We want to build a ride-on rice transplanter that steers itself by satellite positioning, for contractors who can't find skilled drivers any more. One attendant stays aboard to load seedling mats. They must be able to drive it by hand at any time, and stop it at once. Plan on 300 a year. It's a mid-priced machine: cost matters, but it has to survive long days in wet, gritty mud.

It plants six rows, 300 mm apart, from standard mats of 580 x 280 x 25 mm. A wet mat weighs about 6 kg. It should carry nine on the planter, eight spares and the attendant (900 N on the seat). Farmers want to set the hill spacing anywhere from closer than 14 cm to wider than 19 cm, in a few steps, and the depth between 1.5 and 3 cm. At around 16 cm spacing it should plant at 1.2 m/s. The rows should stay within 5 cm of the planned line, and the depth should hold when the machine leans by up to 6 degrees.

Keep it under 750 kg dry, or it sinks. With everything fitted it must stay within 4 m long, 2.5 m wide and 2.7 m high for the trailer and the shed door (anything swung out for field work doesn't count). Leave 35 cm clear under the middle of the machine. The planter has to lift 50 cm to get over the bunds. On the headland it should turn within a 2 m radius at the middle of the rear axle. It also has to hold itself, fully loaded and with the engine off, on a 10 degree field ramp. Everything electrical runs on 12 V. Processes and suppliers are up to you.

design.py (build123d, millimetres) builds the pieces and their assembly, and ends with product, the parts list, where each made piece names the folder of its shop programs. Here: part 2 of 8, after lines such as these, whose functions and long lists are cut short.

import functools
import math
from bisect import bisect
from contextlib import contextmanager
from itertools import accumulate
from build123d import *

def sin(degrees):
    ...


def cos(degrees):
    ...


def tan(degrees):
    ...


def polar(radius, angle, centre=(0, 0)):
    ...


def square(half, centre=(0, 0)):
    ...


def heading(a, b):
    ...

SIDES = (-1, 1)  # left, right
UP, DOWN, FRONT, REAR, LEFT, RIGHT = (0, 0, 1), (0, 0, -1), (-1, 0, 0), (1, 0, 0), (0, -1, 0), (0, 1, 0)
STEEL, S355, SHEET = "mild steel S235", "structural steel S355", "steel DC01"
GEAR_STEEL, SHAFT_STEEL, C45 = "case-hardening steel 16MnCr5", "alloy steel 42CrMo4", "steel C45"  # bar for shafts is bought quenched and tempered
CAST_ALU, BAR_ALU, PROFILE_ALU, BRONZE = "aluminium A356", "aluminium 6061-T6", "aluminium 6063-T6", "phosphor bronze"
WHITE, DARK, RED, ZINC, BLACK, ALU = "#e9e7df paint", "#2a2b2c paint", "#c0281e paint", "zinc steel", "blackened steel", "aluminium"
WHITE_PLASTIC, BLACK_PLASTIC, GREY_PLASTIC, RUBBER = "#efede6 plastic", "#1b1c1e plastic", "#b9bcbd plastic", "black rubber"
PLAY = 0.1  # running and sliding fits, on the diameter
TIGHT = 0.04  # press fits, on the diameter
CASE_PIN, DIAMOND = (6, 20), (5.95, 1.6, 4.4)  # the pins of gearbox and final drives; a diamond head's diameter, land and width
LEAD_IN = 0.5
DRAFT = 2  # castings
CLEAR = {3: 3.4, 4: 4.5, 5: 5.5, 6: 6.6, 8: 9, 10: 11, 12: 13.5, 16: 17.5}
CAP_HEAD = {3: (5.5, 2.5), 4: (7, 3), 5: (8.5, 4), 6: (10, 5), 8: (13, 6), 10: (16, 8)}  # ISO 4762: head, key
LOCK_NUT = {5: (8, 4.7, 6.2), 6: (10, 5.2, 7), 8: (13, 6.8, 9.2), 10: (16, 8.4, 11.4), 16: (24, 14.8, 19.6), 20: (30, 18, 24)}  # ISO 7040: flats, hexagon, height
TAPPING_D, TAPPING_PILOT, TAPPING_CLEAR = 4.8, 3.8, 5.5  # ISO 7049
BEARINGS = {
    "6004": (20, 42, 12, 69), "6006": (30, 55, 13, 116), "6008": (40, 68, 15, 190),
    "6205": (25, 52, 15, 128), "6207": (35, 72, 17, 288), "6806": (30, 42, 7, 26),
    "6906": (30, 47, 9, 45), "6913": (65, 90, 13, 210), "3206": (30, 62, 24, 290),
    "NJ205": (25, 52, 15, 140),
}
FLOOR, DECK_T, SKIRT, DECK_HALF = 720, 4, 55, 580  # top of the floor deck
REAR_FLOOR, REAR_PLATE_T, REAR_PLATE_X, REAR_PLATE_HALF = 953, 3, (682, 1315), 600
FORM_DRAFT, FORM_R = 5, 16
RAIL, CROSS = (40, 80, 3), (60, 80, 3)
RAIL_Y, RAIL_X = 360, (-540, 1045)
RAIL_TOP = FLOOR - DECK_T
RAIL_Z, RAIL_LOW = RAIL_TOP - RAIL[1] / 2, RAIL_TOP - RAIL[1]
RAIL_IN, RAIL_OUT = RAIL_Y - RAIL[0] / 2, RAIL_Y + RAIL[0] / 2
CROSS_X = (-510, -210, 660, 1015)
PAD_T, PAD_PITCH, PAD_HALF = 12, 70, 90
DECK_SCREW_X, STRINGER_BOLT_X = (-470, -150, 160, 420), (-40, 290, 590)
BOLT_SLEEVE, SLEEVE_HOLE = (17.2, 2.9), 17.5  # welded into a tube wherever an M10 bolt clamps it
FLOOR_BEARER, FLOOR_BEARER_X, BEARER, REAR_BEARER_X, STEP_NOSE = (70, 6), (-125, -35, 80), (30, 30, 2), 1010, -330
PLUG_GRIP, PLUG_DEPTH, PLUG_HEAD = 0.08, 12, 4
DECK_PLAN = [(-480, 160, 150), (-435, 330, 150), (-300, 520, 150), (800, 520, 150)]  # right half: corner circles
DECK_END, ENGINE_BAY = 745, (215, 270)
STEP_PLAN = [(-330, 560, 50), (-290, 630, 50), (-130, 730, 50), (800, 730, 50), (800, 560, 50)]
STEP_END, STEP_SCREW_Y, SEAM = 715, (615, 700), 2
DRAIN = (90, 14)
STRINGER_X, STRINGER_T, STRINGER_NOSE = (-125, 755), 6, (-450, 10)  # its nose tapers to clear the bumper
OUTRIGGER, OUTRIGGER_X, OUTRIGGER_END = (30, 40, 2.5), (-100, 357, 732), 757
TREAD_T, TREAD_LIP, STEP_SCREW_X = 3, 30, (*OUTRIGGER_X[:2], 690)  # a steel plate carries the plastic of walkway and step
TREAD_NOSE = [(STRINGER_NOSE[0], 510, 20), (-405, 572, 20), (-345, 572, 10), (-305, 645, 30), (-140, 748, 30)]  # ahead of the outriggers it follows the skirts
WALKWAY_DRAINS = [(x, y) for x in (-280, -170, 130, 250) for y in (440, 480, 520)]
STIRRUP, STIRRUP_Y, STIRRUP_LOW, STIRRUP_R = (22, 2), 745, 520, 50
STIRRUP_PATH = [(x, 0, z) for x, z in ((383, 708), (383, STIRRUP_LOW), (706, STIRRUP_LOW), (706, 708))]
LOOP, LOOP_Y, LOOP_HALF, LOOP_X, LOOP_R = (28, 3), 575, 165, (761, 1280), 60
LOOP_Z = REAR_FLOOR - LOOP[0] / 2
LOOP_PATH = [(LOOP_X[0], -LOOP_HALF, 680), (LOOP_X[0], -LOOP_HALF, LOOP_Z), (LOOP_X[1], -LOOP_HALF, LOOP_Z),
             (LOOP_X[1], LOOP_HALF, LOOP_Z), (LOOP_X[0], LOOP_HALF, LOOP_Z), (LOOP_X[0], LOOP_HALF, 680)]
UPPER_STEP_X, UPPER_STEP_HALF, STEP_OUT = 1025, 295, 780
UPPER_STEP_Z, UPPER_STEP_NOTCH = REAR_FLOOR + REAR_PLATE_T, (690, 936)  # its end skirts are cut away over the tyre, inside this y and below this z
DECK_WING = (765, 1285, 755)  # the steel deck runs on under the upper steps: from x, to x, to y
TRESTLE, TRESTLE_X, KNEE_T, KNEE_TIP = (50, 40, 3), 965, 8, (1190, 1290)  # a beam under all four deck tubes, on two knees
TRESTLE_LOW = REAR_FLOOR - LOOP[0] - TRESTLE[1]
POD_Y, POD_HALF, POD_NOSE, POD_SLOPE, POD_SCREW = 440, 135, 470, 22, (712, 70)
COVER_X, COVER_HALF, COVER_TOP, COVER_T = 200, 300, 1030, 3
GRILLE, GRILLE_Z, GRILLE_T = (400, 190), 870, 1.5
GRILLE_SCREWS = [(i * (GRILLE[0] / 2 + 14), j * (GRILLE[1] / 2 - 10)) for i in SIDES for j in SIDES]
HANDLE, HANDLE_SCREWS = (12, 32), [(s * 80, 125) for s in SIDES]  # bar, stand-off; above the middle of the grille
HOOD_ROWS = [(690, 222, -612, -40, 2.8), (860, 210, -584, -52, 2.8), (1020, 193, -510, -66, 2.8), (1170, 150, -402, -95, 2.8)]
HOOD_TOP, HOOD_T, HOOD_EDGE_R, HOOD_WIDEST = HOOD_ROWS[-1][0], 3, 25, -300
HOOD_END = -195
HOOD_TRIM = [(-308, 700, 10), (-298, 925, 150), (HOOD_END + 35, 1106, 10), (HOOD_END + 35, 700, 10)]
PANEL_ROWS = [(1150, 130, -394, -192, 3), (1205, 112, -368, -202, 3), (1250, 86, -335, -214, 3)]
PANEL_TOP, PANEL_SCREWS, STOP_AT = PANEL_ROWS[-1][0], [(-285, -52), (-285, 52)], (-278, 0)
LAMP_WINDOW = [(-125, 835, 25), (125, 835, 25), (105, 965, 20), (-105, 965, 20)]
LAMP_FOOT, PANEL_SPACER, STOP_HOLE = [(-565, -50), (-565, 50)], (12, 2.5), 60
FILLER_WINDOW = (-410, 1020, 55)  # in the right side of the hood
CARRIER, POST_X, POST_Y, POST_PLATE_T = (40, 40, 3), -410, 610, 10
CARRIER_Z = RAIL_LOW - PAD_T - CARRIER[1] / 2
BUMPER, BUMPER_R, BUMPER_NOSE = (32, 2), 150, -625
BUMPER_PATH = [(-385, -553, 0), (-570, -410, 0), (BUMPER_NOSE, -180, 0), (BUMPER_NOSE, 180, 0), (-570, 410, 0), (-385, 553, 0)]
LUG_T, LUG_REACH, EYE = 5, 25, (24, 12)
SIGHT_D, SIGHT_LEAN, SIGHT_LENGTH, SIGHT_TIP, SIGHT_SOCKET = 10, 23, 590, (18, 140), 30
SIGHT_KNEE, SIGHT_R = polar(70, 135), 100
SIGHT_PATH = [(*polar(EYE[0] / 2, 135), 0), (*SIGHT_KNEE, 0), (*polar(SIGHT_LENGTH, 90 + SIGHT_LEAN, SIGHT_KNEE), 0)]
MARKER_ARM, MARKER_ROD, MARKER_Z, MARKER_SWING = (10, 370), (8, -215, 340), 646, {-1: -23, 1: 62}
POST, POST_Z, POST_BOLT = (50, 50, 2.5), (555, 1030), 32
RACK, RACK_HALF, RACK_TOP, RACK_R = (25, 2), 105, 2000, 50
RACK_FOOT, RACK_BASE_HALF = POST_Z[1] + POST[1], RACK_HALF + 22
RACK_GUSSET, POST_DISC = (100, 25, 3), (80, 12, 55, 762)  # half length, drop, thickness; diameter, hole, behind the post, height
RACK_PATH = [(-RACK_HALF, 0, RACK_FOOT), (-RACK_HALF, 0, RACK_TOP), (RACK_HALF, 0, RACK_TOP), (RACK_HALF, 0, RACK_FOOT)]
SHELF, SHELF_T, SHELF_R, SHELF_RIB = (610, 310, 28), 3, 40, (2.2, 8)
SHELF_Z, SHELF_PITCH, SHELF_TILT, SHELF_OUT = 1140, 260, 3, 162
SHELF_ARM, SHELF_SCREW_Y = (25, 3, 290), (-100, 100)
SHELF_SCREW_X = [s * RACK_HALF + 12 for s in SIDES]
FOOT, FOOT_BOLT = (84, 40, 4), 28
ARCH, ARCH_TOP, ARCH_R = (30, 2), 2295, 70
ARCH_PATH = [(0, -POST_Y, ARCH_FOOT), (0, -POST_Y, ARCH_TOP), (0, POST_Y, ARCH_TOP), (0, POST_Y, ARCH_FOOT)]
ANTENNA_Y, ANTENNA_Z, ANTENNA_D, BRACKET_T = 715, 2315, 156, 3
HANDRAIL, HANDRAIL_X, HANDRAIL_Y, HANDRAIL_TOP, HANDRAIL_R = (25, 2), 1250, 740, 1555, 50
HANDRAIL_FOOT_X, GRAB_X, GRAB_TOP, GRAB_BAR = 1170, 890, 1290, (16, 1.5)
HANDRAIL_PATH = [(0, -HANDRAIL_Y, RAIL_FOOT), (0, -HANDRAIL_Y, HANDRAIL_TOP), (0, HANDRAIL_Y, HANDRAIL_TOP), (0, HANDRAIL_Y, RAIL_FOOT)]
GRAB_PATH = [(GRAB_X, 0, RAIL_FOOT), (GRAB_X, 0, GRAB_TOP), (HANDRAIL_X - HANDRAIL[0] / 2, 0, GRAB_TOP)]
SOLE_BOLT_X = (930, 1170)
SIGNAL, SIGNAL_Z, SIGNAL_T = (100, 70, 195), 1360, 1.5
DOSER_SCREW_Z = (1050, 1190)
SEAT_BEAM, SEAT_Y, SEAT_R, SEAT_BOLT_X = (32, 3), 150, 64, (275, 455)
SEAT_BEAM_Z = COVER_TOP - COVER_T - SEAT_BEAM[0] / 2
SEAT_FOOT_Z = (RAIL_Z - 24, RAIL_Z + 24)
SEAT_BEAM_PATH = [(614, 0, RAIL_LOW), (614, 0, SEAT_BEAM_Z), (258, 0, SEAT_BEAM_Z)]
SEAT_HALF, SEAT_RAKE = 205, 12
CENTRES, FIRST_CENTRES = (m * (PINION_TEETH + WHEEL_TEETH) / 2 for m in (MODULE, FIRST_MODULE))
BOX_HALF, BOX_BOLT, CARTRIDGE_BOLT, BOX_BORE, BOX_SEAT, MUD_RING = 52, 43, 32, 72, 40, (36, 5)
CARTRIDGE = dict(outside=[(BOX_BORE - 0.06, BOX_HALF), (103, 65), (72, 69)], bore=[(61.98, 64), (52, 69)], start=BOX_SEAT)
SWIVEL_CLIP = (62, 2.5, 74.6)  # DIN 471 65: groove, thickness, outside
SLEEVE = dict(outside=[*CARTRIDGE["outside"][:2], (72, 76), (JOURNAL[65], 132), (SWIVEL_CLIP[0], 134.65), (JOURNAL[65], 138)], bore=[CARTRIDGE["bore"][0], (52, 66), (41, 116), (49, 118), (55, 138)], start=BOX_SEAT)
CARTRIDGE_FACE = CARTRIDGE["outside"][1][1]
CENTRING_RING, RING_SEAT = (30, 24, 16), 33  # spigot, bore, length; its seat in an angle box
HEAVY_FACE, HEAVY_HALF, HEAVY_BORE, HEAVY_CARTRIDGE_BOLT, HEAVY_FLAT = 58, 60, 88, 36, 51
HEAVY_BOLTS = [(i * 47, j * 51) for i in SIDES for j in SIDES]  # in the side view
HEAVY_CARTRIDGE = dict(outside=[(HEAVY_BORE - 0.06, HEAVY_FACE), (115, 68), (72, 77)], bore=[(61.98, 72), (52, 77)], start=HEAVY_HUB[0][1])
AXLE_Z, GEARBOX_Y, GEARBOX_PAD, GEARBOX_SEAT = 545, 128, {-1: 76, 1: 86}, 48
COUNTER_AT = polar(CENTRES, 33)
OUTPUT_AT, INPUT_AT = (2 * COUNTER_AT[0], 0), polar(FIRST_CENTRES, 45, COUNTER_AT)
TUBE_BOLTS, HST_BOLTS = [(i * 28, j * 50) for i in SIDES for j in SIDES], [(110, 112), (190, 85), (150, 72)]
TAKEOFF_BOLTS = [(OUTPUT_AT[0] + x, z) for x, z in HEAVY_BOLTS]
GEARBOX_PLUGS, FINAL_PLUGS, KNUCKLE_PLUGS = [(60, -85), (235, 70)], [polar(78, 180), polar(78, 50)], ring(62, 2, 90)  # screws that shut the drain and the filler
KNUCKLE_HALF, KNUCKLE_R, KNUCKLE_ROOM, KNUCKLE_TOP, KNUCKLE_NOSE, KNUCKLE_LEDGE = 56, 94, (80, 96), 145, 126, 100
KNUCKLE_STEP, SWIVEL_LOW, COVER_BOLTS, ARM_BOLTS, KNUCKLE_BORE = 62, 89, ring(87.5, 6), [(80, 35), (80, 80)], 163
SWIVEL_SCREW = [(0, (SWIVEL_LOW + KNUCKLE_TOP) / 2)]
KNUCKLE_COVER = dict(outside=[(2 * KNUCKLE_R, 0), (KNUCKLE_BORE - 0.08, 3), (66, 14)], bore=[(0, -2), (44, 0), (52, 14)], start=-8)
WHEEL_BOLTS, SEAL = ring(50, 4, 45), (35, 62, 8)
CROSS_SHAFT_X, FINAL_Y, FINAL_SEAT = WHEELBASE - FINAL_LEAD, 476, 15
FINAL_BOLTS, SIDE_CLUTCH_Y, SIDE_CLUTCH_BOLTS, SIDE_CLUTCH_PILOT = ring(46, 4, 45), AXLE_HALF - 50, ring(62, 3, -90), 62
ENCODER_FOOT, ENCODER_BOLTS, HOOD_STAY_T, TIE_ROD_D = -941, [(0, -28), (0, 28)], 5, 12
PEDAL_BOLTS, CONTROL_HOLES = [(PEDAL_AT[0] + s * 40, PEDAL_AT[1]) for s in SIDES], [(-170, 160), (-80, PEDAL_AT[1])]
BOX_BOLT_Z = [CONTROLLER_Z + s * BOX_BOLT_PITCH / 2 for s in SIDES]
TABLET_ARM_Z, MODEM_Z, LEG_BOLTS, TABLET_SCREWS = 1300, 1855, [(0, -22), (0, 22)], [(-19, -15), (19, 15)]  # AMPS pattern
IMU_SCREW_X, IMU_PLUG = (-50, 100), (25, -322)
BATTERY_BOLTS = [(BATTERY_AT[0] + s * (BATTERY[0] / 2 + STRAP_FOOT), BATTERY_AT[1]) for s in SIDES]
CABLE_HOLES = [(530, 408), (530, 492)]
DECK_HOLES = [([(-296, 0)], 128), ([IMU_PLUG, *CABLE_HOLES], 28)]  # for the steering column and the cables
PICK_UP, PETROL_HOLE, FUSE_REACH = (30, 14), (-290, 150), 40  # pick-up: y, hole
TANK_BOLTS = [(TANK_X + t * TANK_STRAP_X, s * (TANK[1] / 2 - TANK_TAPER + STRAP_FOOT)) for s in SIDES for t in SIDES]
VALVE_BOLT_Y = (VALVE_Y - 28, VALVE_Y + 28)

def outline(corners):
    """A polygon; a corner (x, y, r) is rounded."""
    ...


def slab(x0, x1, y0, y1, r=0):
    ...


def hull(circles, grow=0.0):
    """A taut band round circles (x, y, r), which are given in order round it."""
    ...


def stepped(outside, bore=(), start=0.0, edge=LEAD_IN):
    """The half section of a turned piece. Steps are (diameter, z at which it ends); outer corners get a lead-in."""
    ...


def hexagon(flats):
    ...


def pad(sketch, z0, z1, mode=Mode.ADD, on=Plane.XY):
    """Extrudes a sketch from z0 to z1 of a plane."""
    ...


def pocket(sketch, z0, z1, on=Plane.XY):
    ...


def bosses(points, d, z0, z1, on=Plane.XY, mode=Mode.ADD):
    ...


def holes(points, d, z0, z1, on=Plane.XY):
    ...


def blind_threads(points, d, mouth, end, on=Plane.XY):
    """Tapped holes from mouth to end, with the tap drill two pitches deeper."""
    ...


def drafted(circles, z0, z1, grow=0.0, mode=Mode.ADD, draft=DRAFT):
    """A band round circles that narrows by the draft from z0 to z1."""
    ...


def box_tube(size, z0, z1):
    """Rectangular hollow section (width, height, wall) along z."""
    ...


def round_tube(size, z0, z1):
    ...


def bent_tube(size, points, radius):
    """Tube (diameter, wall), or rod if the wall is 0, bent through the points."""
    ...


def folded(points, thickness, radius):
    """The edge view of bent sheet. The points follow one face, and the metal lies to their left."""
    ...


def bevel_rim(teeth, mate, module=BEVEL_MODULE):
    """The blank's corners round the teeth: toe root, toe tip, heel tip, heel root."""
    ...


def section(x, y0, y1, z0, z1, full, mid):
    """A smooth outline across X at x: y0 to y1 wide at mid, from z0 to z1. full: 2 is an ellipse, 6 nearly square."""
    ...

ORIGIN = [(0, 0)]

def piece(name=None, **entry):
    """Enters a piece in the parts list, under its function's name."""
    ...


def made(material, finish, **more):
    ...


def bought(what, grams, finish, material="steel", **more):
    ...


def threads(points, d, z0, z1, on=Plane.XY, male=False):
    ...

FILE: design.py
@functools.cache
def lock_nut(d):
    @piece(f"Lock nut M{d}", bought=f"ISO7040 M{d}")
    def make():
        flats, low, high = LOCK_NUT[d]
        with BuildPart() as part:
            pad(hexagon(flats), 0, low)
            bosses(ORIGIN, 0.9 * flats, low, high)
            holes(ORIGIN, d, 0, high)
        return part.part
    return make


@functools.cache
def wide_washer(d):
    outside, thickness = {5: (15, 1.2), 8: (24, 2), 20: (60, 4)}[d]  # ISO 7093

    @piece(f"Wide washer M{d}", bought=f"large washer ISO 7093 M{d}", material="steel", finish=ZINC, grams=round(outside**2 * thickness / 180))
    def make():
        with BuildPart() as part:
            bosses(ORIGIN, outside, 0, thickness)
            holes(ORIGIN, 1.05 * d, 0, thickness)
        return part.part
    make.thickness = thickness
    return make


@functools.cache
def dowel(d, length):
    @piece(f"Dowel {d}x{length}", bought=f"ISO2338 {d}x{length}")
    def make():
        with BuildPart() as part:
            revolve(stepped([(d, length)]), Axis.Z)
        return part.part
    return make


@bought("hardened diamond locating pin 6 x 20, shank m6, head 5.95", 4, "steel")
def make_diamond_pin():
    (d, length), (head, land, width) = CASE_PIN, DIAMOND
    shank = length / 2 - LEAD_IN
    with BuildPart() as part:
        revolve(stepped([(d, shank), (head, length)]), Axis.Z)
        for s in SIDES:
            pocket(outline([(s * land / 2, -d / 2), (s * width / 2, 0), (s * land / 2, d / 2), (s * d, d / 2), (s * d, -d / 2)]), shank, length)
    return part.part


@functools.cache
def bearing_ring(number, which):
    bore, outside, width, grams = BEARINGS[number]
    split = bore + 0.32 * (outside - bore)
    share = 0.45 if which == "inner" else 0.55
    kind = f"cylindrical roller bearing {number}-E" if number.startswith("NJ") else f"sealed ball bearing {number}-2RS"

    @piece(f"Bearing {number} {which} ring", bought=f"{kind} {bore}x{outside}x{width}", material="steel", finish="steel", grams=round(grams * share))
    def make():
        race = [(split, width / 4), (bore + 0.7 * (outside - bore), 3 * width / 4), (split, width)]
        groove = [(d + 2 * PLAY, z + shift) for (d, z), shift in zip(race, (-PLAY, PLAY, 0))]
        with BuildPart() as part:
            revolve(stepped(race, [(bore, width)], edge=0) if which == "inner" else stepped([(outside, width)], groove, edge=0), Axis.Z)
        return part.part
    return make


@piece(bought=f"TAPPING {TAPPING_D}x16")
def make_tapping_screw():
    with BuildPart() as part:
        revolve(Plane.XZ * outline([(0, -16), (0.5, -16), (TAPPING_D / 2, -12), (TAPPING_D / 2, 0), (4.55, 0), (4.55, 2.3), (3, 4), (0, 4)]), Axis.Z)
    return part.part


@bought("screw plug DIN 908 M8 with sealing ring", 5, ZINC, threads=threads(ORIGIN, 8, 0, -8, male=True))
def make_screw_plug():
    with BuildPart() as part:
        revolve(stepped([(8, 0), (12, 3)], start=-8), Axis.Z)
        pocket(hexagon(4), -1, 3)
    return part.part


# ---- Main frame
@made(STEEL, DARK)
def make_frame_rail():
    with BuildPart() as part:
        box_tube(RAIL, *RAIL_X)
        holes([(0, x) for x in (*DECK_SCREW_X, *IMU_SCREW_X)], 5, -RAIL[1], 0, Plane.XZ)
        holes([(-8, x) for x in STRINGER_BOLT_X], SLEEVE_HOLE, -RAIL[0], RAIL[0], Plane.YZ)
    return part.part


@made(STEEL, DARK)
def make_cross_member():
    with BuildPart() as part:
        box_tube(CROSS, -RAIL_IN, RAIL_IN)
    return part.part


@made(STEEL, DARK)
def make_seat_member():
    with BuildPart() as part:
        box_tube(CROSS, -RAIL_IN, RAIL_IN)
        holes([(z - RAIL_Z, s * SEAT_Y) for z in SEAT_FOOT_Z for s in SIDES], SLEEVE_HOLE, -CROSS[0], CROSS[0], Plane.YZ)
        holes([(0, y) for y in VALVE_BOLT_Y], 6, -CROSS[1], 0, Plane.XZ)
    return part.part


@made(STEEL, DARK)
def make_rail_pad():
    with BuildPart() as part:
        pad(slab(-PAD_HALF, PAD_HALF, -16, 16, 4), -PAD_T, 0)
        holes([(k * PAD_PITCH, 0) for k in (-1, 0, 1)], 10, -PAD_T, 0)
    return part.part


@made(STEEL, DARK)
def make_seat_beam():
    with BuildPart() as part:
        bent_tube(SEAT_BEAM, SEAT_BEAM_PATH, SEAT_R)
        holes([(x, 0) for x in SEAT_BOLT_X], 6, SEAT_BEAM_Z, COVER_TOP)
        holes([(0, z) for z in SEAT_FOOT_Z], SLEEVE_HOLE, CROSS_X[2] - 100, CROSS_X[2], Plane.YZ)
    return part.part


def bolt_sleeve(length):
    with BuildPart() as part:
        round_tube(BOLT_SLEEVE, -length / 2, length / 2)
    return part.part


@made(STEEL, DARK)
def make_rail_sleeve():
    return bolt_sleeve(RAIL[0])


@made(STEEL, DARK)
def make_member_sleeve():
    return bolt_sleeve(CROSS[0])


@made(STEEL, DARK)
def make_seat_beam_sleeve():
    return bolt_sleeve(SEAT_BEAM[0])


@made(STEEL, WHITE)
def make_post_sleeve():
    return bolt_sleeve(POST[0])


@made(S355, DARK)
def make_floor_bearer():
    wide, thickness = FLOOR_BEARER
    with BuildPart() as part:
        pad(slab(-wide / 2, wide / 2, -RAIL_IN, RAIL_IN), -thickness, 0)
    return part.part


def bearer(start, end):
    with BuildPart() as part:
        box_tube(BEARER, start, end)
    return part.part


def step_bearer(bay):
    """Under the seam between deck and step, up to an outrigger."""
    start, end = (STEP_NOSE, *OUTRIGGER_X)[bay:bay + 2]
    return bearer(start + OUTRIGGER[0] / 2, end - OUTRIGGER[0] / 2)


@made(S355, WHITE)
def make_front_step_bearer():
    return step_bearer(0)


@made(S355, WHITE)
def make_middle_step_bearer():
    return step_bearer(1)


@made(S355, WHITE)
def make_rear_step_bearer():
    return step_bearer(2)


@made(S355, WHITE)
def make_rear_deck_bearer():
    half = RAIL_OUT - 5
    return bearer(-half, half)


@made(S355, DARK)
def make_trestle_beam():
    half = LOOP_Y + LOOP_HALF + LOOP[0] / 2
    with BuildPart() as part:
        box_tube(TRESTLE, -half, half)
    return part.part


@made(S355, DARK)
def make_trestle_knee():
    """Welded along the rail's end, it carries the trestle beam and the tail of the deck."""
    front, rear = TRESTLE_X - TRESTLE[0] / 2, TRESTLE_X + TRESTLE[0] / 2
    shape = [(front - 50, RAIL_LOW + 10), (RAIL_X[1], RAIL_LOW + 10), (RAIL_X[1], RAIL_TOP + 20, 60), (KNEE_TIP[1], REAR_FLOOR - 20), (KNEE_TIP[1], REAR_FLOOR), (KNEE_TIP[0], REAR_FLOOR),
             (rear + 40, TRESTLE_LOW, 60), (front, TRESTLE_LOW), (front, RAIL_TOP + 40, 60), (front - 50, RAIL_TOP - 10)]
    with BuildPart() as part:
        flat_piece(outline(shape), KNEE_T)
        pocket(outline([(front + 35, RAIL_TOP + 20, 12), (1150, TRESTLE_LOW, 8), (front + 35, TRESTLE_LOW - 45, 12)]), -KNEE_T, KNEE_T)
    return part.part


def tube_plug(size):
    d, wall = size
    with BuildPart() as part:
        revolve(stepped([(d - 2 * wall + PLUG_GRIP, 0), (d, PLUG_HEAD)], start=-PLUG_DEPTH), Axis.Z)
    return part.part


@bought("ribbed plug for round tube 32", 6, BLACK_PLASTIC, "HDPE")
def make_bumper_plug():
    return tube_plug(BUMPER)


@bought("ribbed plug for round tube 28", 5, BLACK_PLASTIC, "HDPE")
def make_loop_plug():
    return tube_plug(LOOP)


@bought("ribbed plug for round tube 22", 3, BLACK_PLASTIC, "HDPE")
def make_guard_plug():
    return tube_plug(STIRRUP)


@bought("ribbed plug for square tube 50", 16, WHITE_PLASTIC, "HDPE")
def make_square_plug():
    half, wall = POST[0] / 2, POST[2]
    shank = half - wall + PLUG_GRIP / 2
    with BuildPart() as part:
        pad(slab(-half, half, -half, half, 2 * wall), 0, PLUG_HEAD)
        fillet(part.faces().sort_by(Axis.Z)[-1].edges(), 2)
        box_tube((2 * shank, 2 * shank, 2), -PLUG_DEPTH, 0)
    return part.part


# ---- Front carrier, bumper, sighting rod and side markers
@made(STEEL, WHITE)
def make_front_carrier():
    half = POST_Y - POST[0] / 2 - POST_PLATE_T
    with BuildPart() as part:
        box_tube(CARRIER, -half, half)
        holes([(0, s * RAIL_Y) for s in SIDES], SLEEVE_HOLE, -CARRIER[1], CARRIER[1], Plane.XZ)
        holes(ENCODER_BOLTS, 5, 0, CARRIER[1], Plane.XZ)
    return part.part


@made(STEEL, WHITE)
def make_carrier_heel():  # its screw stands behind the carrier's, and takes the pitching of the racks
    with BuildPart() as part:
        box_tube(CARRIER, CARRIER[0] / 2, PAD_HALF)
        holes([(0, PAD_PITCH)], SLEEVE_HOLE, -CARRIER[1], CARRIER[1], Plane.XZ)
    return part.part


@made(STEEL, WHITE)
def make_post_plate():
    with BuildPart() as part:
        pad(slab(-25, 25, -48, 48, 4), 0, POST_PLATE_T)
        holes([(0, s * POST_BOLT) for s in SIDES], 10, 0, POST_PLATE_T)
    return part.part


@made(STEEL, WHITE)
def make_bumper():
    with BuildPart() as part:
        bent_tube(BUMPER, BUMPER_PATH, BUMPER_R)
    return part.part


@made(STEEL, WHITE)
def make_pivot_lug():
    with BuildPart() as part:
        pad(outline([(-LUG_REACH, -15), (15, -15, 12), (15, 15, 12), (-LUG_REACH, 15)]), 0, LUG_T)
        holes(ORIGIN, CLEAR[8], 0, LUG_T)
    return part.part


@made(STEEL, DARK)
def make_rod_eye():
    with BuildPart() as part:
        revolve(stepped([EYE], [(CLEAR[8], EYE[1])]), Axis.Z)
    return part.part


@made(STEEL, DARK)
def make_sighting_rod():
    with BuildPart() as part:
        bent_tube((SIGHT_D, 0), SIGHT_PATH, SIGHT_R)
    return part.part


@made("acetal (POM)", "#d8391f plastic")
def make_sighting_tip():
    with BuildPart() as part:
        revolve(stepped([SIGHT_TIP], [(SIGHT_D - 0.1, SIGHT_SOCKET + 2), (0, SIGHT_TIP[1])], edge=1), Axis.Z)
    return part.part


@made(STEEL, WHITE)
def make_marker_arm():
    with BuildPart() as part:
        bosses(ORIGIN, MARKER_ARM[0], EYE[0] / 2, MARKER_ARM[1] + 10)
    return part.part


@made(STEEL, WHITE)
def make_marker_rod():
    with BuildPart() as part:
        bosses(ORIGIN, *MARKER_ROD)
    return part.part


# ---- Step frames and decks
@made(S355, WHITE)
def make_stringer():
    (knee, rear), low, top = STRINGER_X, -28, RAIL[1] / 2
    with BuildPart() as part:
        pad(outline([(*STRINGER_NOSE, 4), (knee, low, 100), (rear, low, 4), (rear, top, 4), (STRINGER_NOSE[0], top, 4)]), 0, STRINGER_T)
        holes([(x, -8) for x in STRINGER_BOLT_X], CLEAR[10], 0, STRINGER_T)
    return part.part


@made(S355, WHITE)
def make_outrigger():
    with BuildPart() as part:
        box_tube(OUTRIGGER, RAIL_OUT + STRINGER_T, OUTRIGGER_END)
        holes([(0, y) for y in STEP_SCREW_Y], CLEAR[6], -OUTRIGGER[1], 0, Plane.XZ)
    return part.part


@made(STEEL, WHITE)
def make_stirrup():
    with BuildPart() as part:
        bent_tube(STIRRUP, STIRRUP_PATH, STIRRUP_R)
    return part.part


@made(S355, WHITE)
def make_deck_loop():
    with BuildPart() as part:
        bent_tube(LOOP, LOOP_PATH, LOOP_R)
        holes([(x, s * LOOP_HALF) for x in SOLE_BOLT_X for s in SIDES], CLEAR[6], LOOP_Z - LOOP[0], LOOP_Z + LOOP[0])
    return part.part


def tray_form(plan, top, height, inset, edge=FORM_R):
    """An upturned tray, run on below its trim line; inset gives the inside."""
    run_out = 30
    with BuildPart(mode=Mode.PRIVATE) as part:
        drafted(plan, top - height - run_out, top - inset, run_out * tan(FORM_DRAFT) - inset, draft=FORM_DRAFT)
        fillet(part.faces().sort_by(Axis.Z)[-1].edges(), edge - inset)
    return part.part


def shell_of(form, wall, trim, low):
    """A thermoformed skin, trimmed to an outline above low."""
    add(form(0))
    add(form(wall), mode=Mode.SUBTRACT)
    pad(trim, low, low + 600, Mode.INTERSECT)


def drains(points, turn=0, size=DRAIN):
    with BuildSketch(mode=Mode.PRIVATE) as sketch:
        with Locations(*points):
            SlotOverall(*size, rotation=turn)
    return sketch.sketch


def floor_deck_form(inset):
    return tray_form(DECK_PLAN + [(x, -y, r) for x, y, r in DECK_PLAN[::-1]], FLOOR, SKIRT, inset)


def floor_deck_windows():
    slots = drains([(x, s * y) for x, y in WALKWAY_DRAINS for s in SIDES])
    return [slab(ENGINE_BAY[0], DECK_END + 40, -ENGINE_BAY[1], ENGINE_BAY[1], 20), slots]


@made("ASA", WHITE_PLASTIC)
def make_floor_deck():
    with BuildPart() as part:
        shell_of(floor_deck_form, DECK_T, slab(-700, DECK_END, -DECK_HALF, DECK_HALF), FLOOR - SKIRT)
        for window in floor_deck_windows():
            pocket(window, RAIL_TOP, FLOOR)
        for points, d in DECK_HOLES:
            holes(points, d, RAIL_TOP, FLOOR)
        screws = [(x, s * RAIL_Y) for x in DECK_SCREW_X for s in SIDES]
        holes(screws + [(x, -RAIL_Y) for x in IMU_SCREW_X], CLEAR[5], RAIL_TOP, FLOOR)
        holes(LAMP_FOOT + BATTERY_BOLTS + TANK_BOLTS + PEDAL_BOLTS, CLEAR[6], RAIL_TOP, FLOOR)
        holes([*CONTROL_HOLES, PETROL_HOLE], 18, RAIL_TOP, FLOOR)
    return part.part


def side_step_form(side, inset):
    return tray_form([(x, side * y, r) for x, y, r in STEP_PLAN], FLOOR, SKIRT, inset)


def side_step_windows(side):
    return [drains([(x, side * 675) for x in (*range(-30, 320, 55), *range(430, 680, 55))], 90)]


def side_step(side):
    with BuildPart() as part:
        shell_of(functools.partial(side_step_form, side), DECK_T, slab(-400, STEP_END, side * (DECK_HALF + SEAM), side * 800), FLOOR - SKIRT)
        pocket(*side_step_windows(side), RAIL_TOP, FLOOR)
        holes([(x, side * y) for x in STEP_SCREW_X for y in STEP_SCREW_Y], CLEAR[5], RAIL_TOP, FLOOR)
    return part.part


@made("ASA", WHITE_PLASTIC)
def make_left_step():
    return side_step(-1)


@made("ASA", WHITE_PLASTIC)
def make_right_step():
    return side_step(1)


def tread_plate(side):
    front, rear = OUTRIGGER_X[0] - OUTRIGGER[0] / 2, OUTRIGGER_X[2] + OUTRIGGER[0] / 2 - 5
    inner = RAIL_OUT + STRINGER_T
    edge = [(side * y, z) for y, z in ((inner, 0), (OUTRIGGER_END + 3, 0), (OUTRIGGER_END + 3, -TREAD_LIP))]
    nose = [(front, inner), (TREAD_NOSE[0][0], inner), *TREAD_NOSE, (front, TREAD_NOSE[-1][1])]
    with BuildPart() as part:
        pad(folded(edge[::side], TREAD_T, 5), front, rear, on=Plane.YZ)
        pad(outline([(x, side * y, *r) for x, y, *r in nose]), 0, TREAD_T)
        for slots in (*side_step_windows(side), drains([(x, side * y) for x, y in WALKWAY_DRAINS])):
            pocket(slots, 0, TREAD_T)
        holes([(x, side * y) for x in STEP_SCREW_X for y in STEP_SCREW_Y], 5, 0, TREAD_T)
        if side > 0:
            holes(CABLE_HOLES, 34, 0, TREAD_T)
            holes(BATTERY_BOLTS, CLEAR[6], 0, TREAD_T)
    return part.part


@made(S355, WHITE)
def make_left_tread_plate():
    return tread_plate(-1)


@made(S355, WHITE)
def make_right_tread_plate():
    return tread_plate(1)


def upper_step_form(inset):
    half = UPPER_STEP_HALF - 35
    return tray_form([(-half, 550, 35), (half, 550, 35), (half, STEP_OUT - 35, 35), (-half, STEP_OUT - 35, 35)], UPPER_STEP_Z + DECK_T, SKIRT, inset)


def upper_step_windows():
    return [drains([(55 * k, 665) for k in range(-3, 4)], 90)]


@made("ASA", WHITE_PLASTIC)
def make_upper_step():
    with BuildPart() as part:
        shell_of(upper_step_form, DECK_T, slab(-400, 400, REAR_PLATE_HALF + SEAM, 800), UPPER_STEP_Z + DECK_T - SKIRT)
        pocket(*upper_step_windows(), UPPER_STEP_Z, UPPER_STEP_Z + DECK_T)
        pocket(slab(0, UPPER_STEP_NOTCH[0], 0, UPPER_STEP_NOTCH[1]), -400, 400, Plane.YZ)
        holes([(s * (x - UPPER_STEP_X), HANDRAIL_Y) for x in SOLE_BOLT_X for s in SIDES], CLEAR[6], UPPER_STEP_Z, UPPER_STEP_Z + DECK_T)
    return part.part


@made(S355, WHITE)
def make_rear_deck():
    front, rear = REAR_PLATE_X
    with BuildPart() as part:
        pad(folded([(front, 0), (rear, 0), (rear, -25)], REAR_PLATE_T, 5), -REAR_PLATE_HALF, REAR_PLATE_HALF, on=Plane.XZ)
        pocket(slab(1040, rear + 30, -45, 45, 12), -40, 10)  # way for the top link
        for s in SIDES:
            pad(outline([(DECK_WING[0], s * REAR_PLATE_HALF), (DECK_WING[1], s * REAR_PLATE_HALF), (DECK_WING[1], s * DECK_WING[2], 40), (DECK_WING[0], s * DECK_WING[2], 15)]), 0, REAR_PLATE_T)
            pocket(Pos(UPPER_STEP_X, 0) * Rot(0, 0, 90 - 90 * s) * upper_step_windows()[0], 0, REAR_PLATE_T)
        bolts = [(x, s * LOOP_Y + t * LOOP_HALF) for x in SOLE_BOLT_X for s in SIDES for t in SIDES]
        holes(bolts + [(POD_SCREW[0], s * POD_Y + t * POD_SCREW[1]) for s in SIDES for t in SIDES], CLEAR[6], 0, REAR_PLATE_T)
    return part.part


def fender_form(inset):
    low, top, corner = FLOOR - 30, REAR_FLOOR - inset, 35 - inset

    def plan(z):
        nose, half = POD_NOSE + (z - FLOOR) * tan(POD_SLOPE) + inset / cos(POD_SLOPE), POD_HALF - (z - FLOOR) * tan(3) - inset
        return Pos(0, 0, z) * slab(nose, DECK_END + 80 - (z - FLOOR) * tan(FORM_DRAFT), -half, half)

    with BuildPart(mode=Mode.PRIVATE) as part:
        loft([plan(low), plan(top)], ruled=True)
        fillet(part.edges().filter_by(lambda edge: edge.center().Z > FLOOR), corner)
    return part.part


POD_PLANE = Plane((POD_NOSE, 0, FLOOR), LEFT, (-cos(POD_SLOPE), 0, sin(POD_SLOPE)))


def fender_slots():
    return drains([(30 * k - 75, 122) for k in range(6)], 90, (144, 12))


@made("ASA", "#d9d7cd plastic")
def make_fender():
    with BuildPart() as part:
        shell_of(fender_form, COVER_T, slab(400, DECK_END, -200, 200), FLOOR)
        pocket(fender_slots(), -10, 10, POD_PLANE)
        holes([(POD_SCREW[0], s * POD_SCREW[1]) for s in SIDES], CLEAR[6], REAR_FLOOR - 10, REAR_FLOOR)
    return part.part


GRILLE_PLANE = Plane((COVER_X + (GRILLE_Z - FLOOR) * tan(FORM_DRAFT), 0, GRILLE_Z), LEFT, (-cos(FORM_DRAFT), 0, sin(FORM_DRAFT)))


def engine_cover_form(inset):
    x, y = COVER_X + 55, COVER_HALF - 55
    return tray_form([(x, -y, 55), (720, -y, 55), (720, y, 55), (x, y, 55)], COVER_TOP, COVER_TOP - FLOOR, inset, 20)


def engine_cover_window():
    return slab(-GRILLE[0] / 2, GRILLE[0] / 2, -GRILLE[1] / 2, GRILLE[1] / 2, 15)


@made("ASA", "#d9d7cd plastic")
def make_engine_cover():
    with BuildPart() as part:
        shell_of(engine_cover_form, COVER_T, slab(100, REAR_PLATE_X[0] - SEAM, -400, 400), FLOOR)
        pocket(engine_cover_window(), -10, 10, GRILLE_PLANE)
        holes(GRILLE_SCREWS + HANDLE_SCREWS, CLEAR[6], -10, 10, GRILLE_PLANE)
        holes([(x, s * SEAT_Y) for x in SEAT_BOLT_X for s in SIDES], CLEAR[6], COVER_TOP - 10, COVER_TOP)
    return part.part


@made(SHEET, "#151617 paint")
def make_grille():
    w, h = GRILLE[0] / 2 + 26, GRILLE[1] / 2 + 15
    with BuildPart() as part:
        pad(slab(-w, w, -h, h, 12), 0, GRILLE_T)
        pocket(drains([(130 * i, 20 * j) for i in (-1, 0, 1) for j in range(-4, 5)], size=(118, 8)), 0, GRILLE_T)
        holes(GRILLE_SCREWS, CLEAR[6], 0, GRILLE_T)
    return part.part


@bought("bow handle 160 with M6 ends", 70, WHITE, BAR_ALU, threads=threads(HANDLE_SCREWS, 6, 0, 15))
def make_cover_handle():
    left, right = HANDLE_SCREWS
    with BuildPart() as part:
        bent_tube((HANDLE[0], 0), [(*left, 0), (*left, HANDLE[1]), (*right, HANDLE[1]), (*right, 0)], 15)
        holes(HANDLE_SCREWS, 6, 0, 15)
    return part.part


# ---- Hood
def tower_form(rows, widest, edge, inset):
    upright = Plane((0, 0, 0), UP, REAR)
    with BuildPart(mode=Mode.PRIVATE) as part:
        loft([Face(upright * section(z, -half, half, nose, tail, full, widest)) for z, half, nose, tail, full in rows])
        if inset:
            offset(amount=-inset, kind=Kind.INTERSECTION)
        fillet(part.faces().sort_by(Axis.Z)[-1].edges(), edge - inset)
    return part.part


@functools.cache
def hood_form(inset):
    return tower_form(HOOD_ROWS, HOOD_WIDEST, HOOD_EDGE_R, inset)


@made("ASA", "#f4f3ee plastic")
def make_hood():
    with BuildPart() as part:
        shell_of(hood_form, HOOD_T, slab(-700, HOOD_END, -300, 300), FLOOR + 2 * PLAY)
        pocket(outline(HOOD_TRIM), -300, 300, Plane.XZ)
        pocket(outline(LAMP_WINDOW), -700, -480, Plane.YZ)
        pocket(hull([FILLER_WINDOW]), -300, 0, Plane.XZ)
        holes(PANEL_SCREWS, CLEAR[6], HOOD_TOP - 10, HOOD_TOP)
        holes([STOP_AT], STOP_HOLE, HOOD_TOP - 10, HOOD_TOP)
    return part.part


def meter_panel_form(inset):
    return tower_form(PANEL_ROWS, -280, 15, inset)


@made("ASA", "#8f9fd8 plastic")
def make_meter_panel():
    with BuildPart() as part:
        shell_of(meter_panel_form, HOOD_T, slab(-500, 0, -200, 200), HOOD_TOP + PLAY)
        holes(PANEL_SCREWS, CLEAR[6], PANEL_TOP - 10, PANEL_TOP)
        holes([STOP_AT], 22.5, PANEL_TOP - 10, PANEL_TOP)  # IEC 60947-5-1 D22
    return part.part


@made(BAR_ALU, ALU)
def make_panel_spacer():
    with BuildPart() as part:
        round_tube(PANEL_SPACER, 0, PANEL_TOP - HOOD_T - HOOD_TOP)
    return part.part


@bought("sealed LED headlamp 12 V 18 W on its foot", 650, "#dfe4ea plastic", "PC")
def make_headlamp():
    with BuildPart() as part:
        add(hood_form(0))
        pad(offset(outline(LAMP_WINDOW), -1.5, mode=Mode.PRIVATE), -700, -503, Mode.INTERSECT, Plane.YZ)
        pad(slab(-548, -538, -65, 65), FLOOR, 845)
        pad(slab(-578, -538, -65, 65), FLOOR, FLOOR + 4)
        holes(LAMP_FOOT, CLEAR[6], FLOOR, FLOOR + 4)
    return part.part


# ---- Seat
SEAT = "pan seat with vinyl cushions"
BACKREST = Plane((485, 0, 1110), LEFT, (-cos(SEAT_RAKE), 0, sin(SEAT_RAKE)))


@bought(SEAT, 4200, "#2b2c2b plastic", "PP")
def make_seat_pan():
    with BuildPart() as part:
        pad(slab(160, 530, -SEAT_HALF, SEAT_HALF, 70), 1055, 1110)
        fillet(part.faces().sort_by(Axis.Z)[0].edges(), 30)
        with BuildPart() as back:
            pad(outline([(-SEAT_HALF, -40, 40), (SEAT_HALF, -40, 40), (SEAT_HALF - 12, 280, 90), (12 - SEAT_HALF, 280, 90)]), -45, 0, on=BACKREST)
            fillet(back.faces().sort_by(Axis(BACKREST.origin, BACKREST.z_dir))[0].edges(), 28)
        for s in SIDES:
            pad(slab(258, 490, s * SEAT_Y - 18, s * SEAT_Y + 18, 6), COVER_TOP, 1060)
        bolts = [(x, s * SEAT_Y) for x in SEAT_BOLT_X for s in SIDES]
        holes(bolts, CLEAR[6], COVER_TOP, 1060)
        holes(bolts, 20, COVER_TOP + 5, 1110)
    return part.part


@bought(SEAT, 700, "#55564f plastic", "foam")
def make_seat_cushion():
    with BuildPart() as part:
        pad(slab(168, 480, 10 - SEAT_HALF, SEAT_HALF - 10, 62), 1110, 1150)
        fillet(part.faces().sort_by(Axis.Z)[-1].edges(), 28)
        pocket(drains([(325, y) for y in (-90, 0, 90)], size=(220, 8)), 1145, 1150)
    return part.part


@bought(SEAT, 500, "#dcdad2 plastic", "foam")
def make_back_cushion():
    with BuildPart() as part:
        pad(outline([(22 - SEAT_HALF, 48, 30), (SEAT_HALF - 22, 48, 30), (SEAT_HALF - 30, 272, 80), (30 - SEAT_HALF, 272, 80)]), 0, 32, on=BACKREST)
        fillet(part.faces().sort_by(Axis(BACKREST.origin, BACKREST.z_dir))[-1].edges(), 22)
        pocket(drains([(y, 122) for y in (-110, 0, 110)], 90, (90, 8)), 27, 32, BACKREST)
        pocket(folded([(-145, 205), (0, 178), (145, 205)], 8, 300), 27, 32, BACKREST)
    return part.part

# ---- Racks and antenna bar
@made(STEEL, WHITE)
def make_rack_post():
    with BuildPart() as part:
        box_tube(POST, *POST_Z)
        holes([(0, CARRIER_Z + s * POST_BOLT) for s in SIDES], SLEEVE_HOLE, -POST[0], POST[0], Plane.XZ)
        holes([(0, z) for z in BOX_BOLT_Z], CLEAR[6], -POST[0], POST[0], Plane.YZ)
    return part.part


@made(STEEL, WHITE)
def make_rack_base():
    with BuildPart() as part:
        box_tube(POST, -RACK_BASE_HALF, RACK_BASE_HALF)
    return part.part


@made(STEEL, WHITE)
def make_rack_gusset():
    half, drop, thickness = RACK_GUSSET
    with BuildPart() as part:
        flat_piece(outline([(-half, 30, 5), (-half, 8, 10), (-POST[0] / 2, -drop, 20), (POST[0] / 2, -drop, 20), (half, 8, 10), (half, 30, 5)]), thickness)
    return part.part


@made(STEEL, WHITE)
def make_post_disc():
    with BuildPart() as part:
        flat_piece(hull([(0, 0, POST_DISC[0] / 2)]), LUG_T, (ORIGIN, POST_DISC[1]))
    return part.part


@made(STEEL, WHITE)
def make_rack_hoop():
    with BuildPart() as part:
        bent_tube(RACK, RACK_PATH, RACK_R)
        holes([(s * FOOT_BOLT, 0) for s in SIDES], CLEAR[6], RACK_TOP - RACK[0], RACK_TOP + RACK[0])
        holes([(RACK_HALF, z + rise) for z in (TABLET_ARM_Z, MODEM_Z) for _, rise in LEG_BOLTS], CLEAR[6], -RACK[0], RACK[0], Plane.XZ)
    return part.part


@made(STEEL, WHITE)
def make_shelf_arm():
    leg, wall, length = SHELF_ARM
    with BuildPart() as part:
        pad(outline([(0, 0), (leg, 0), (leg, wall), (wall, wall), (wall, leg), (0, leg)]), -5, length)
        split(bisect_by=Plane((0, 0, 0), z_dir=(0, sin(SHELF_TILT), cos(SHELF_TILT))))
        holes([(SHELF_SCREW_X[1] - RACK_HALF + wall / 2, SHELF_OUT + y) for y in SHELF_SCREW_Y], 5, -wall, 0, Plane.XZ)
    return part.part


def shelf_plan():
    x, y = SHELF[0] / 2 - SHELF_R, SHELF[1] / 2 - SHELF_R
    return [(-x, -y, SHELF_R), (x, -y, SHELF_R), (x, y, SHELF_R), (-x, y, SHELF_R)]


def rib(x0, x1, y0, y1, z0, z1):
    """A moulded rib with one degree of draft from z0 to z1."""
    less = abs(z1 - z0) * tan(1)
    loft([Pos(0, 0, z0) * slab(x0, x1, y0, y1), Pos(0, 0, z1) * slab(x0 + less, x1 - less, y0 + less, y1 - less)], ruled=True)


@made("PP", "#f1ece2 plastic")
def make_shelf():
    half, deep = SHELF_RIB[0] / 2, SHELF_RIB[1]
    with BuildPart() as part:
        drafted(shelf_plan(), SHELF[2], 0, draft=FORM_DRAFT)
        fillet(part.faces().sort_by(Axis.Z)[0].edges(), 2 * SHELF_T)
        with BuildPart(mode=Mode.SUBTRACT) as room:
            drafted(shelf_plan(), SHELF[2], SHELF_T, -SHELF_T, draft=FORM_DRAFT)
            fillet(room.faces().sort_by(Axis.Z)[0].edges(), SHELF_T)
        for x in (-210, 0, 210):
            for y in (-99, -33, 33, 99):
                pocket(slab(x - 58, x + 58, y - 17, y + 17, 8), 0, SHELF_T)
            for y in (-132, -66, 0, 66, 132):
                rib(x - 70, x + 70, y - half, y + half, 0, -deep)
            for s in SIDES:
                rib(x + 70 * s - half, x + 70 * s + half, -135, 135, 0, -deep)
        holes([(x, y) for x in SHELF_SCREW_X for y in SHELF_SCREW_Y], CLEAR[5], 0, SHELF_T)
    return part.part


@made(STEEL, WHITE)
def make_antenna_bar():
    with BuildPart() as part:
        bent_tube(ARCH, ARCH_PATH, ARCH_R)
    return part.part


@made(STEEL, WHITE)
def make_bar_foot():
    with BuildPart() as part:
        pad(slab(-FOOT[0] / 2, FOOT[0] / 2, -FOOT[1] / 2, FOOT[1] / 2, 6), 0, FOOT[2])
        holes([(s * FOOT_BOLT, 0) for s in (-1, 0, 1)], CLEAR[6], 0, FOOT[2])
    return part.part


@made(STEEL, WHITE)
def make_antenna_bracket():
    reach = ANTENNA_Y - POST_Y - ARCH[0] / 2
    with BuildPart() as part:
        pad(folded([(reach + 30, 0), (0, 0), (0, -170)], BRACKET_T, 4), -35, 35, on=Plane.YZ)
        for s in SIDES:
            pocket(outline([(s * 35, -25), (s * 16, -170), (s * 35, -170)]), -10, 10, Plane.XZ)
        holes([(0, reach)], CLEAR[16], -BRACKET_T, 0)
    return part.part


@bought("multi-band GNSS survey antenna with TNC socket", 450, "#e4e4e0 plastic", "ASA", threads=threads(ORIGIN, 16, 0, -26, male=True))
def make_antenna():
    r = ANTENNA_D / 2
    with BuildPart() as part:
        revolve(Plane.XZ * outline([(0, -26), (8, -26), (8, 0), (24, 0), (28, 12), (r - 12, 22), (r, 28, 3), (r, 38, 5), (r - 34, 60, 60), (0, 62)]), Axis.Z)
        bosses([(50, 0)], 12, 6, 24)
    return part.part


# ---- Handrail and what it carries
@made(S355, WHITE)
def make_handrail():
    with BuildPart() as part:
        bent_tube(HANDRAIL, HANDRAIL_PATH, HANDRAIL_R)
    return part.part


@made(S355, WHITE)
def make_grab_rail():
    with BuildPart() as part:
        bent_tube(HANDRAIL, GRAB_PATH, HANDRAIL_R)
        holes([(0, z) for z in DOSER_SCREW_Z], CLEAR[6], GRAB_X - 20, GRAB_X + 20, Plane.YZ)
    return part.part


@made(STEEL, WHITE)
def make_grab_bar():
    with BuildPart() as part:
        round_tube(GRAB_BAR, GRAB_X, HANDRAIL_X)
        holes([(0, GRAB_X), (0, HANDRAIL_X)], HANDRAIL[0], -GRAB_BAR[0], GRAB_BAR[0], Plane.XZ)
    return part.part


@made(STEEL, WHITE)
def make_rail_sole():
    with BuildPart() as part:
        pad(slab(GRAB_X - 25, HANDRAIL_X + 25, -FOOT[1] / 2, FOOT[1] / 2, 12), 0, FOOT[2])
        holes([(x, 0) for x in (*SOLE_BOLT_X, GRAB_X, HANDRAIL_X)], CLEAR[6], 0, FOOT[2])
    return part.part


@made(SHEET, WHITE)
def make_reflector_box():
    wide, deep, high = SIGNAL
    with BuildPart() as part:
        pad(folded([(deep, wide / 2), (0, wide / 2), (0, -wide / 2), (deep, -wide / 2)], SIGNAL_T, 6), 0, high)
    return part.part


@made(SHEET, WHITE)
def make_reflector_box_cap():
    wide, deep, _ = SIGNAL
    with BuildPart() as part:
        pad(outline([(deep, wide / 2), (0, wide / 2, 6 + SIGNAL_T), (0, -wide / 2, 6 + SIGNAL_T), (deep, -wide / 2)]), 0, SIGNAL_T)
    return part.part


@bought("self-adhesive amber reflector 95 x 45", 25, "#c8562e plastic", "acrylic")
def make_reflector():
    with BuildPart() as part:
        pad(slab(-22, 22, -47, 47, 6), 0, 8)
    return part.part


DOSER = "liquid applicator, 4 l tank with gravity drip valve"


@bought(DOSER, 900, "#ecebe6 plastic", "HDPE", threads=threads([(0, z) for z in DOSER_SCREW_Z], 6, 0, -12, Plane.YZ))
def make_applicator_tank():
    with BuildPart() as part:
        pad(slab(-130, 0, -90, 70), 1000, 1240)
        fillet(part.edges(), 16)
        bosses([(-65, 0)], 50, 1240, 1250)
        holes([(0, z) for z in DOSER_SCREW_Z], 6, -12, 0, Plane.YZ)
    return part.part


@bought(DOSER, 250, BLACK_PLASTIC, "PP")
def make_applicator_valve():
    with BuildPart() as part:
        revolve(stepped([(12, -100), (40, -35), (50, 0)], start=-130, edge=2), Axis.Z)
    return part.part


# ---- Cast cases
def casting(case, stock=0.0):
    """An open case half: its joint face at z = 0 and its back toward +z. Stock lies on the joint face and the pads."""
    with BuildPart(mode=Mode.PRIVATE) as part:
        drafted(case["plan"], -stock, case["lip_t"], case["lip"] + stock * tan(DRAFT))
        drafted(case["plan"], case["lip_t"], case["depth"])
        fillet(part.faces().sort_by(Axis.Z)[-1].edges(), case["wall"] * 0.8)
        for circles in case["pads"]:
            drafted(circles, case["room"], case["top"] + stock)
        with BuildPart(mode=Mode.SUBTRACT) as room:
            drafted(case["plan"], -stock - 1, case["room"], (stock + 1) * tan(DRAFT) - case["wall"])
            fillet(room.faces().sort_by(Axis.Z)[-1].edges(), case.get("fillet", 3))
            for boss in case["bosses"]:
                drafted([boss], case["room"], case["boss_z"] - stock * case.get("faced", 0), mode=Mode.SUBTRACT)
    return part.part


def round_the_lip(case, shares):
    rim = hull(case["plan"], case["lip"] / 2).wire()
    return [(round((rim @ share).X), round((rim @ share).Y)) for share in shares]


def joint_holes(case, clear, tapped, pins, d, pin_d):
    if clear:
        holes(clear, CLEAR[d], 0, case["lip_t"])
        holes(clear, CAP_HEAD[d][0] + 1, case["lip_t"] - 1, case["lip_t"])
    if tapped:
        holes(tapped, d, 0, case["lip_t"])
    if pins:
        holes(pins, pin_d, 0, case["lip_t"])


def bearing_seat(at, number, face, through=0, top=0):
    """The seat of a bearing that stands on z = face, with a relief for its inner ring and, if asked, a way through."""
    _, outside, width, _ = BEARINGS[number]
    holes([at], outside, 0, face + width)
    holes([at], max(through, round(0.85 * outside)), 0, face + width + 1)
    if through:
        holes([at], through, 0, top)


def gearbox_case(side):
    def at(place, r):
        return (-side * place[0], place[1], r)

    def pad_round(points, r=11):
        middle = [sum(p[k] for p in points) / len(points) for k in (0, 1)]
        return [at(p, r) for p in sorted(points, key=lambda p: heading(middle, p))]

    pads = [pad_round([(-28, -50), (28, -50), (28, 50), (-28, 50)], 12), pad_round(square(BOX_BOLT, COUNTER_AT), 17) if side > 0 else pad_round(TAKEOFF_BOLTS)]
    if side < 0:
        pads.append([at(HST_BOLTS[0], 12), at(HST_BOLTS[2], 17), at(HST_BOLTS[1], 12), at(INPUT_AT, 24)])
    return dict(plan=[at((0, 0), 110), at(OUTPUT_AT, 110), at(INPUT_AT, 34), at((60, 100), 38)], wall=7, room=60, depth=68, lip=17, lip_t=11, pads=pads,
                top=GEARBOX_PAD[side], bosses=[at((0, 0), 42), at(COUNTER_AT, 36), at(OUTPUT_AT, 36), at(INPUT_AT, 28)], boss_z=GEARBOX_SEAT + 1)


GEARBOX_SCREWS = round_the_lip(gearbox_case(-1), [k / 10 for k in range(10)])
GEARBOX_PINS = round_the_lip(gearbox_case(-1), [0.25, 0.75])


def gearbox_half(side):
    case = gearbox_case(side)

    def seen(points):
        return [(-side * x, y) for x, y in points]

    diff, counter, output, inlet = seen([(0, 0), COUNTER_AT, OUTPUT_AT, INPUT_AT])
    left, top = side < 0, case["top"]
    with BuildPart() as part:
        add(casting(case))
        bearing_seat(diff, "6008", GEARBOX_SEAT, 40, top)
        bearing_seat(counter, "6006", GEARBOX_SEAT, 0 if left else CENTRING_RING[0], top)
        bearing_seat(output, "6006", GEARBOX_SEAT, CENTRING_RING[0] if left else 0, top)
        bearing_seat(inlet, "6004", GEARBOX_SEAT, CENTRING_RING[0] if left else 0, top)
        joint_holes(case, seen(GEARBOX_SCREWS) * left, seen(GEARBOX_SCREWS) * (not left), seen(GEARBOX_PINS), 6, 6)
        if left:
            holes(TUBE_BOLTS + TAKEOFF_BOLTS + HST_BOLTS, 8, case["room"], top)
        else:
            blind_threads(TUBE_BOLTS + square(BOX_BOLT, counter), 8, top, top - 18)
            holes(seen(GEARBOX_PLUGS), 8, case["room"], case["depth"])
    return part.part


@made(CAST_ALU, DARK)
def make_gearbox_left_half():
    return gearbox_half(-1)


@made(CAST_ALU, DARK)
def make_gearbox_right_half():
    return gearbox_half(1)


def final_case(outer):
    return dict(plan=[(0, 0, 108), (CENTRES, 0, 42)], wall=7, room=20, depth=28, lip=17, lip_t=11, top=45 if outer else 40,
                pads=[[(0, 0, 48 if outer else 58), (CENTRES, 0, 35)]], bosses=[(0, 0, 45 if outer else 34), (CENTRES, 0, 37)], boss_z=FINAL_SEAT + 1)


FINAL_SCREWS = [polar(116.5, a) for a in (60, 120, 180, 240, 300)] + [polar(50.5, a, (CENTRES, 0)) for a in (-45, 45)]
FINAL_PINS = [polar(116.5, a) for a in (90, 270)]


@made(CAST_ALU, DARK)
def make_final_inner_half():
    case = final_case(False)
    with BuildPart() as part:
        add(casting(case))
        bearing_seat((0, 0), "NJ205", 13)
        bearing_seat((CENTRES, 0), "6006", FINAL_SEAT, 24, case["top"])
        joint_holes(case, [], FINAL_SCREWS, FINAL_PINS, 6, 6)
        holes(FINAL_BOLTS, 10, case["room"], case["top"])
    return part.part


def wheel_bearing_seat(face, top):
    holes(ORIGIN, BEARINGS["6207"][1], face - 1, face + BEARINGS["6207"][2])
    holes(ORIGIN, 56, face, top)
    holes(ORIGIN, SEAL[1], top - SEAL[2], top)


@made(CAST_ALU, DARK)
def make_final_outer_half():
    case = final_case(True)
    with BuildPart() as part:
        add(casting(case))
        wheel_bearing_seat(FINAL_SEAT, case["top"])
        bearing_seat((CENTRES, 0), "6006", FINAL_SEAT)
        joint_holes(case, FINAL_SCREWS, [], FINAL_PINS, 6, 6)
        holes(FINAL_PLUGS, 8, case["room"], case["depth"])
    return part.part


def knuckle_casting(side, stock=0.0):
    deep, lean = 2 * KNUCKLE_HALF, stock * tan(DRAFT)
    with BuildPart(mode=Mode.PRIVATE) as part:
        drafted([(0, 0, KNUCKLE_R)], -stock, deep - 4, lean)
        fillet(part.faces().sort_by(Axis.Z)[-1].edges(), 12)
        drafted([(-46, 66, 14), (46, 66, 14), (46, KNUCKLE_TOP - 8, 14), (-46, KNUCKLE_TOP - 8, 14)], -stock, deep, lean)
        drafted([(side * 40, 60, 14), (side * 72, 40, 14), (side * 84, KNUCKLE_LEDGE - 8, 14), (side * 40, KNUCKLE_LEDGE - 8, 14)], -stock, 94, lean)
        drafted([(0, 0, 46)], KNUCKLE_ROOM[1], KNUCKLE_NOSE + stock)
        with BuildPart(mode=Mode.SUBTRACT) as room:
            drafted([(0, 0, KNUCKLE_ROOM[0])], -stock, KNUCKLE_ROOM[1], lean)
            fillet(room.faces().sort_by(Axis.Z)[-1].edges(), 6)
    return part.part


def knuckle(side):
    top = Plane((0, 0, 0), REAR, RIGHT)
    with BuildPart() as part:
        add(knuckle_casting(side))
        pocket(slab(-110, 110, KNUCKLE_TOP, 200), 0, KNUCKLE_NOSE)
        pocket(slab(side * KNUCKLE_STEP, side * 110, KNUCKLE_LEDGE, 200), 0, KNUCKLE_NOSE)
        holes(ORIGIN, KNUCKLE_BORE, 0, 4)
        wheel_bearing_seat(KNUCKLE_ROOM[1], KNUCKLE_NOSE)
        blind_threads(COVER_BOLTS, 6, 0, 14)
        holes(SWIVEL_SCREW, 8, 0, KNUCKLE_HALF)
        holes([(0, -KNUCKLE_HALF)], BEARINGS["6913"][1], SWIVEL_LOW, KNUCKLE_TOP, top)
        holes([(0, -KNUCKLE_HALF)], 78, 62, KNUCKLE_TOP, top)
        blind_threads([(side * x, -z) for x, z in ARM_BOLTS], 8, KNUCKLE_LEDGE, KNUCKLE_LEDGE - 18, top)
    return part.part


@made(CAST_ALU, DARK)
def make_left_knuckle():
    return knuckle(-1)


@made(CAST_ALU, DARK)
def make_right_knuckle():
    return knuckle(1)


@made(BAR_ALU, DARK)
def make_knuckle_cover():
    with BuildPart() as part:
        revolve(stepped(**KNUCKLE_COVER), Axis.Z)
        holes(COVER_BOLTS, CLEAR[6], KNUCKLE_COVER["start"], 0)
        holes(KNUCKLE_PLUGS, 8, KNUCKLE_COVER["start"], KNUCKLE_COVER["outside"][1][1])
    return part.part


# ---- Angle boxes: a light one for the kingpins and the planter, a heavy one for the rear drive
@made(BAR_ALU, DARK)
def make_angle_box():
    with BuildPart() as part:
        Box(2 * BOX_HALF, 2 * BOX_HALF, 2 * BOX_HALF)
        for face in (Plane.XY, Plane.YZ):
            holes(ORIGIN, BOX_BORE, 8, BOX_HALF, face)
            blind_threads(square(CARTRIDGE_BOLT), 8, BOX_HALF, BOX_HALF - 14, face)
        holes(ORIGIN, RING_SEAT, -BOX_HALF, BOX_HALF, Plane.YZ)
        holes(square(BOX_BOLT), CLEAR[8], -BOX_HALF, BOX_HALF, Plane.YZ)
    return part.part


@made(BAR_ALU, DARK)
def make_bearing_cartridge():
    with BuildPart() as part:
        revolve(stepped(**CARTRIDGE), Axis.Z)
        holes(square(CARTRIDGE_BOLT), CLEAR[8], BOX_HALF, CARTRIDGE_FACE)
    return part.part


@made(BAR_ALU, DARK)
def make_heavy_angle_box():
    with BuildPart() as part:
        pad(slab(-BOX_HALF, HEAVY_FACE, -HEAVY_HALF, HEAVY_HALF), -HEAVY_FACE, HEAVY_FACE)
        for face in (Plane.XY, Plane.YZ):
            holes(ORIGIN, HEAVY_BORE, 12, HEAVY_FACE, face)
            blind_threads(square(HEAVY_CARTRIDGE_BOLT), 8, HEAVY_FACE, HEAVY_FACE - 16, face)
        holes(ORIGIN, RING_SEAT, -BOX_HALF, BOX_HALF, Plane.YZ)
        holes([bolt[::-1] for bolt in HEAVY_BOLTS], CLEAR[8], -BOX_HALF, HEAVY_FACE, Plane.YZ)
    return part.part


@made(BAR_ALU, DARK)
def make_heavy_cartridge():
    with BuildPart() as part:
        revolve(stepped(**HEAVY_CARTRIDGE), Axis.Z)
        pad(slab(-HEAVY_FLAT, HEAVY_FLAT, -HEAVY_FLAT, HEAVY_FLAT), 0, 100, Mode.INTERSECT)
        holes(square(HEAVY_CARTRIDGE_BOLT), CLEAR[8], HEAVY_FACE, HEAVY_CARTRIDGE["outside"][1][1])
    return part.part


@made(C45, "steel")
def make_centring_ring():
    """Pressed into the back of a take-off box, it is the spigot that centres the box on the gearbox."""
    d, bore, length = CENTRING_RING
    with BuildPart() as part:
        revolve(stepped([(RING_SEAT + TIGHT, 0), (d - TIGHT, length / 2)], [(bore, length / 2)], -length / 2), Axis.Z)
    return part.part


@made(C45, BLACK)
def make_kingpin_sleeve():
    with BuildPart() as part:
        revolve(stepped(**SLEEVE), Axis.Z)
        holes(square(CARTRIDGE_BOLT), CLEAR[8], BOX_HALF, CARTRIDGE_FACE)
    return part.part


@made(STEEL, BLACK)
def make_swivel_spacer():
    """A screw in the knuckle stands in its groove, so that a hanging wheel cannot draw the knuckle off."""
    d, length = BEARINGS["6913"][1] - 0.4, KNUCKLE_TOP - SWIVEL_LOW - 2 * BEARINGS["6913"][2]
    with BuildPart() as part:
        revolve(stepped([(d, (length - CLEAR[8]) / 2), (83, (length + CLEAR[8]) / 2), (d, length)], [(78, length)]), Axis.Z)
    return part.part


@bought("circlip DIN 471 65x2.5", 20, BLACK, "spring steel")
def make_swivel_clip():
    groove, thickness, outside = SWIVEL_CLIP
    with BuildPart() as part:
        bosses(ORIGIN, outside, 0, thickness)
        holes(ORIGIN, groove, 0, thickness)
        pocket(slab(0, outside, -3, 3), 0, thickness)
        holes([polar((groove + outside) / 4, 11 * s) for s in SIDES], 3, 0, thickness)
    return part.part


def bevel_blank(teeth, mate, back, module):
    rim = bevel_rim(teeth, mate, module)
    return Plane.XZ * outline([(0, rim[0][1]), *rim, (rim[-1][0] - 1, back), (0, back)])
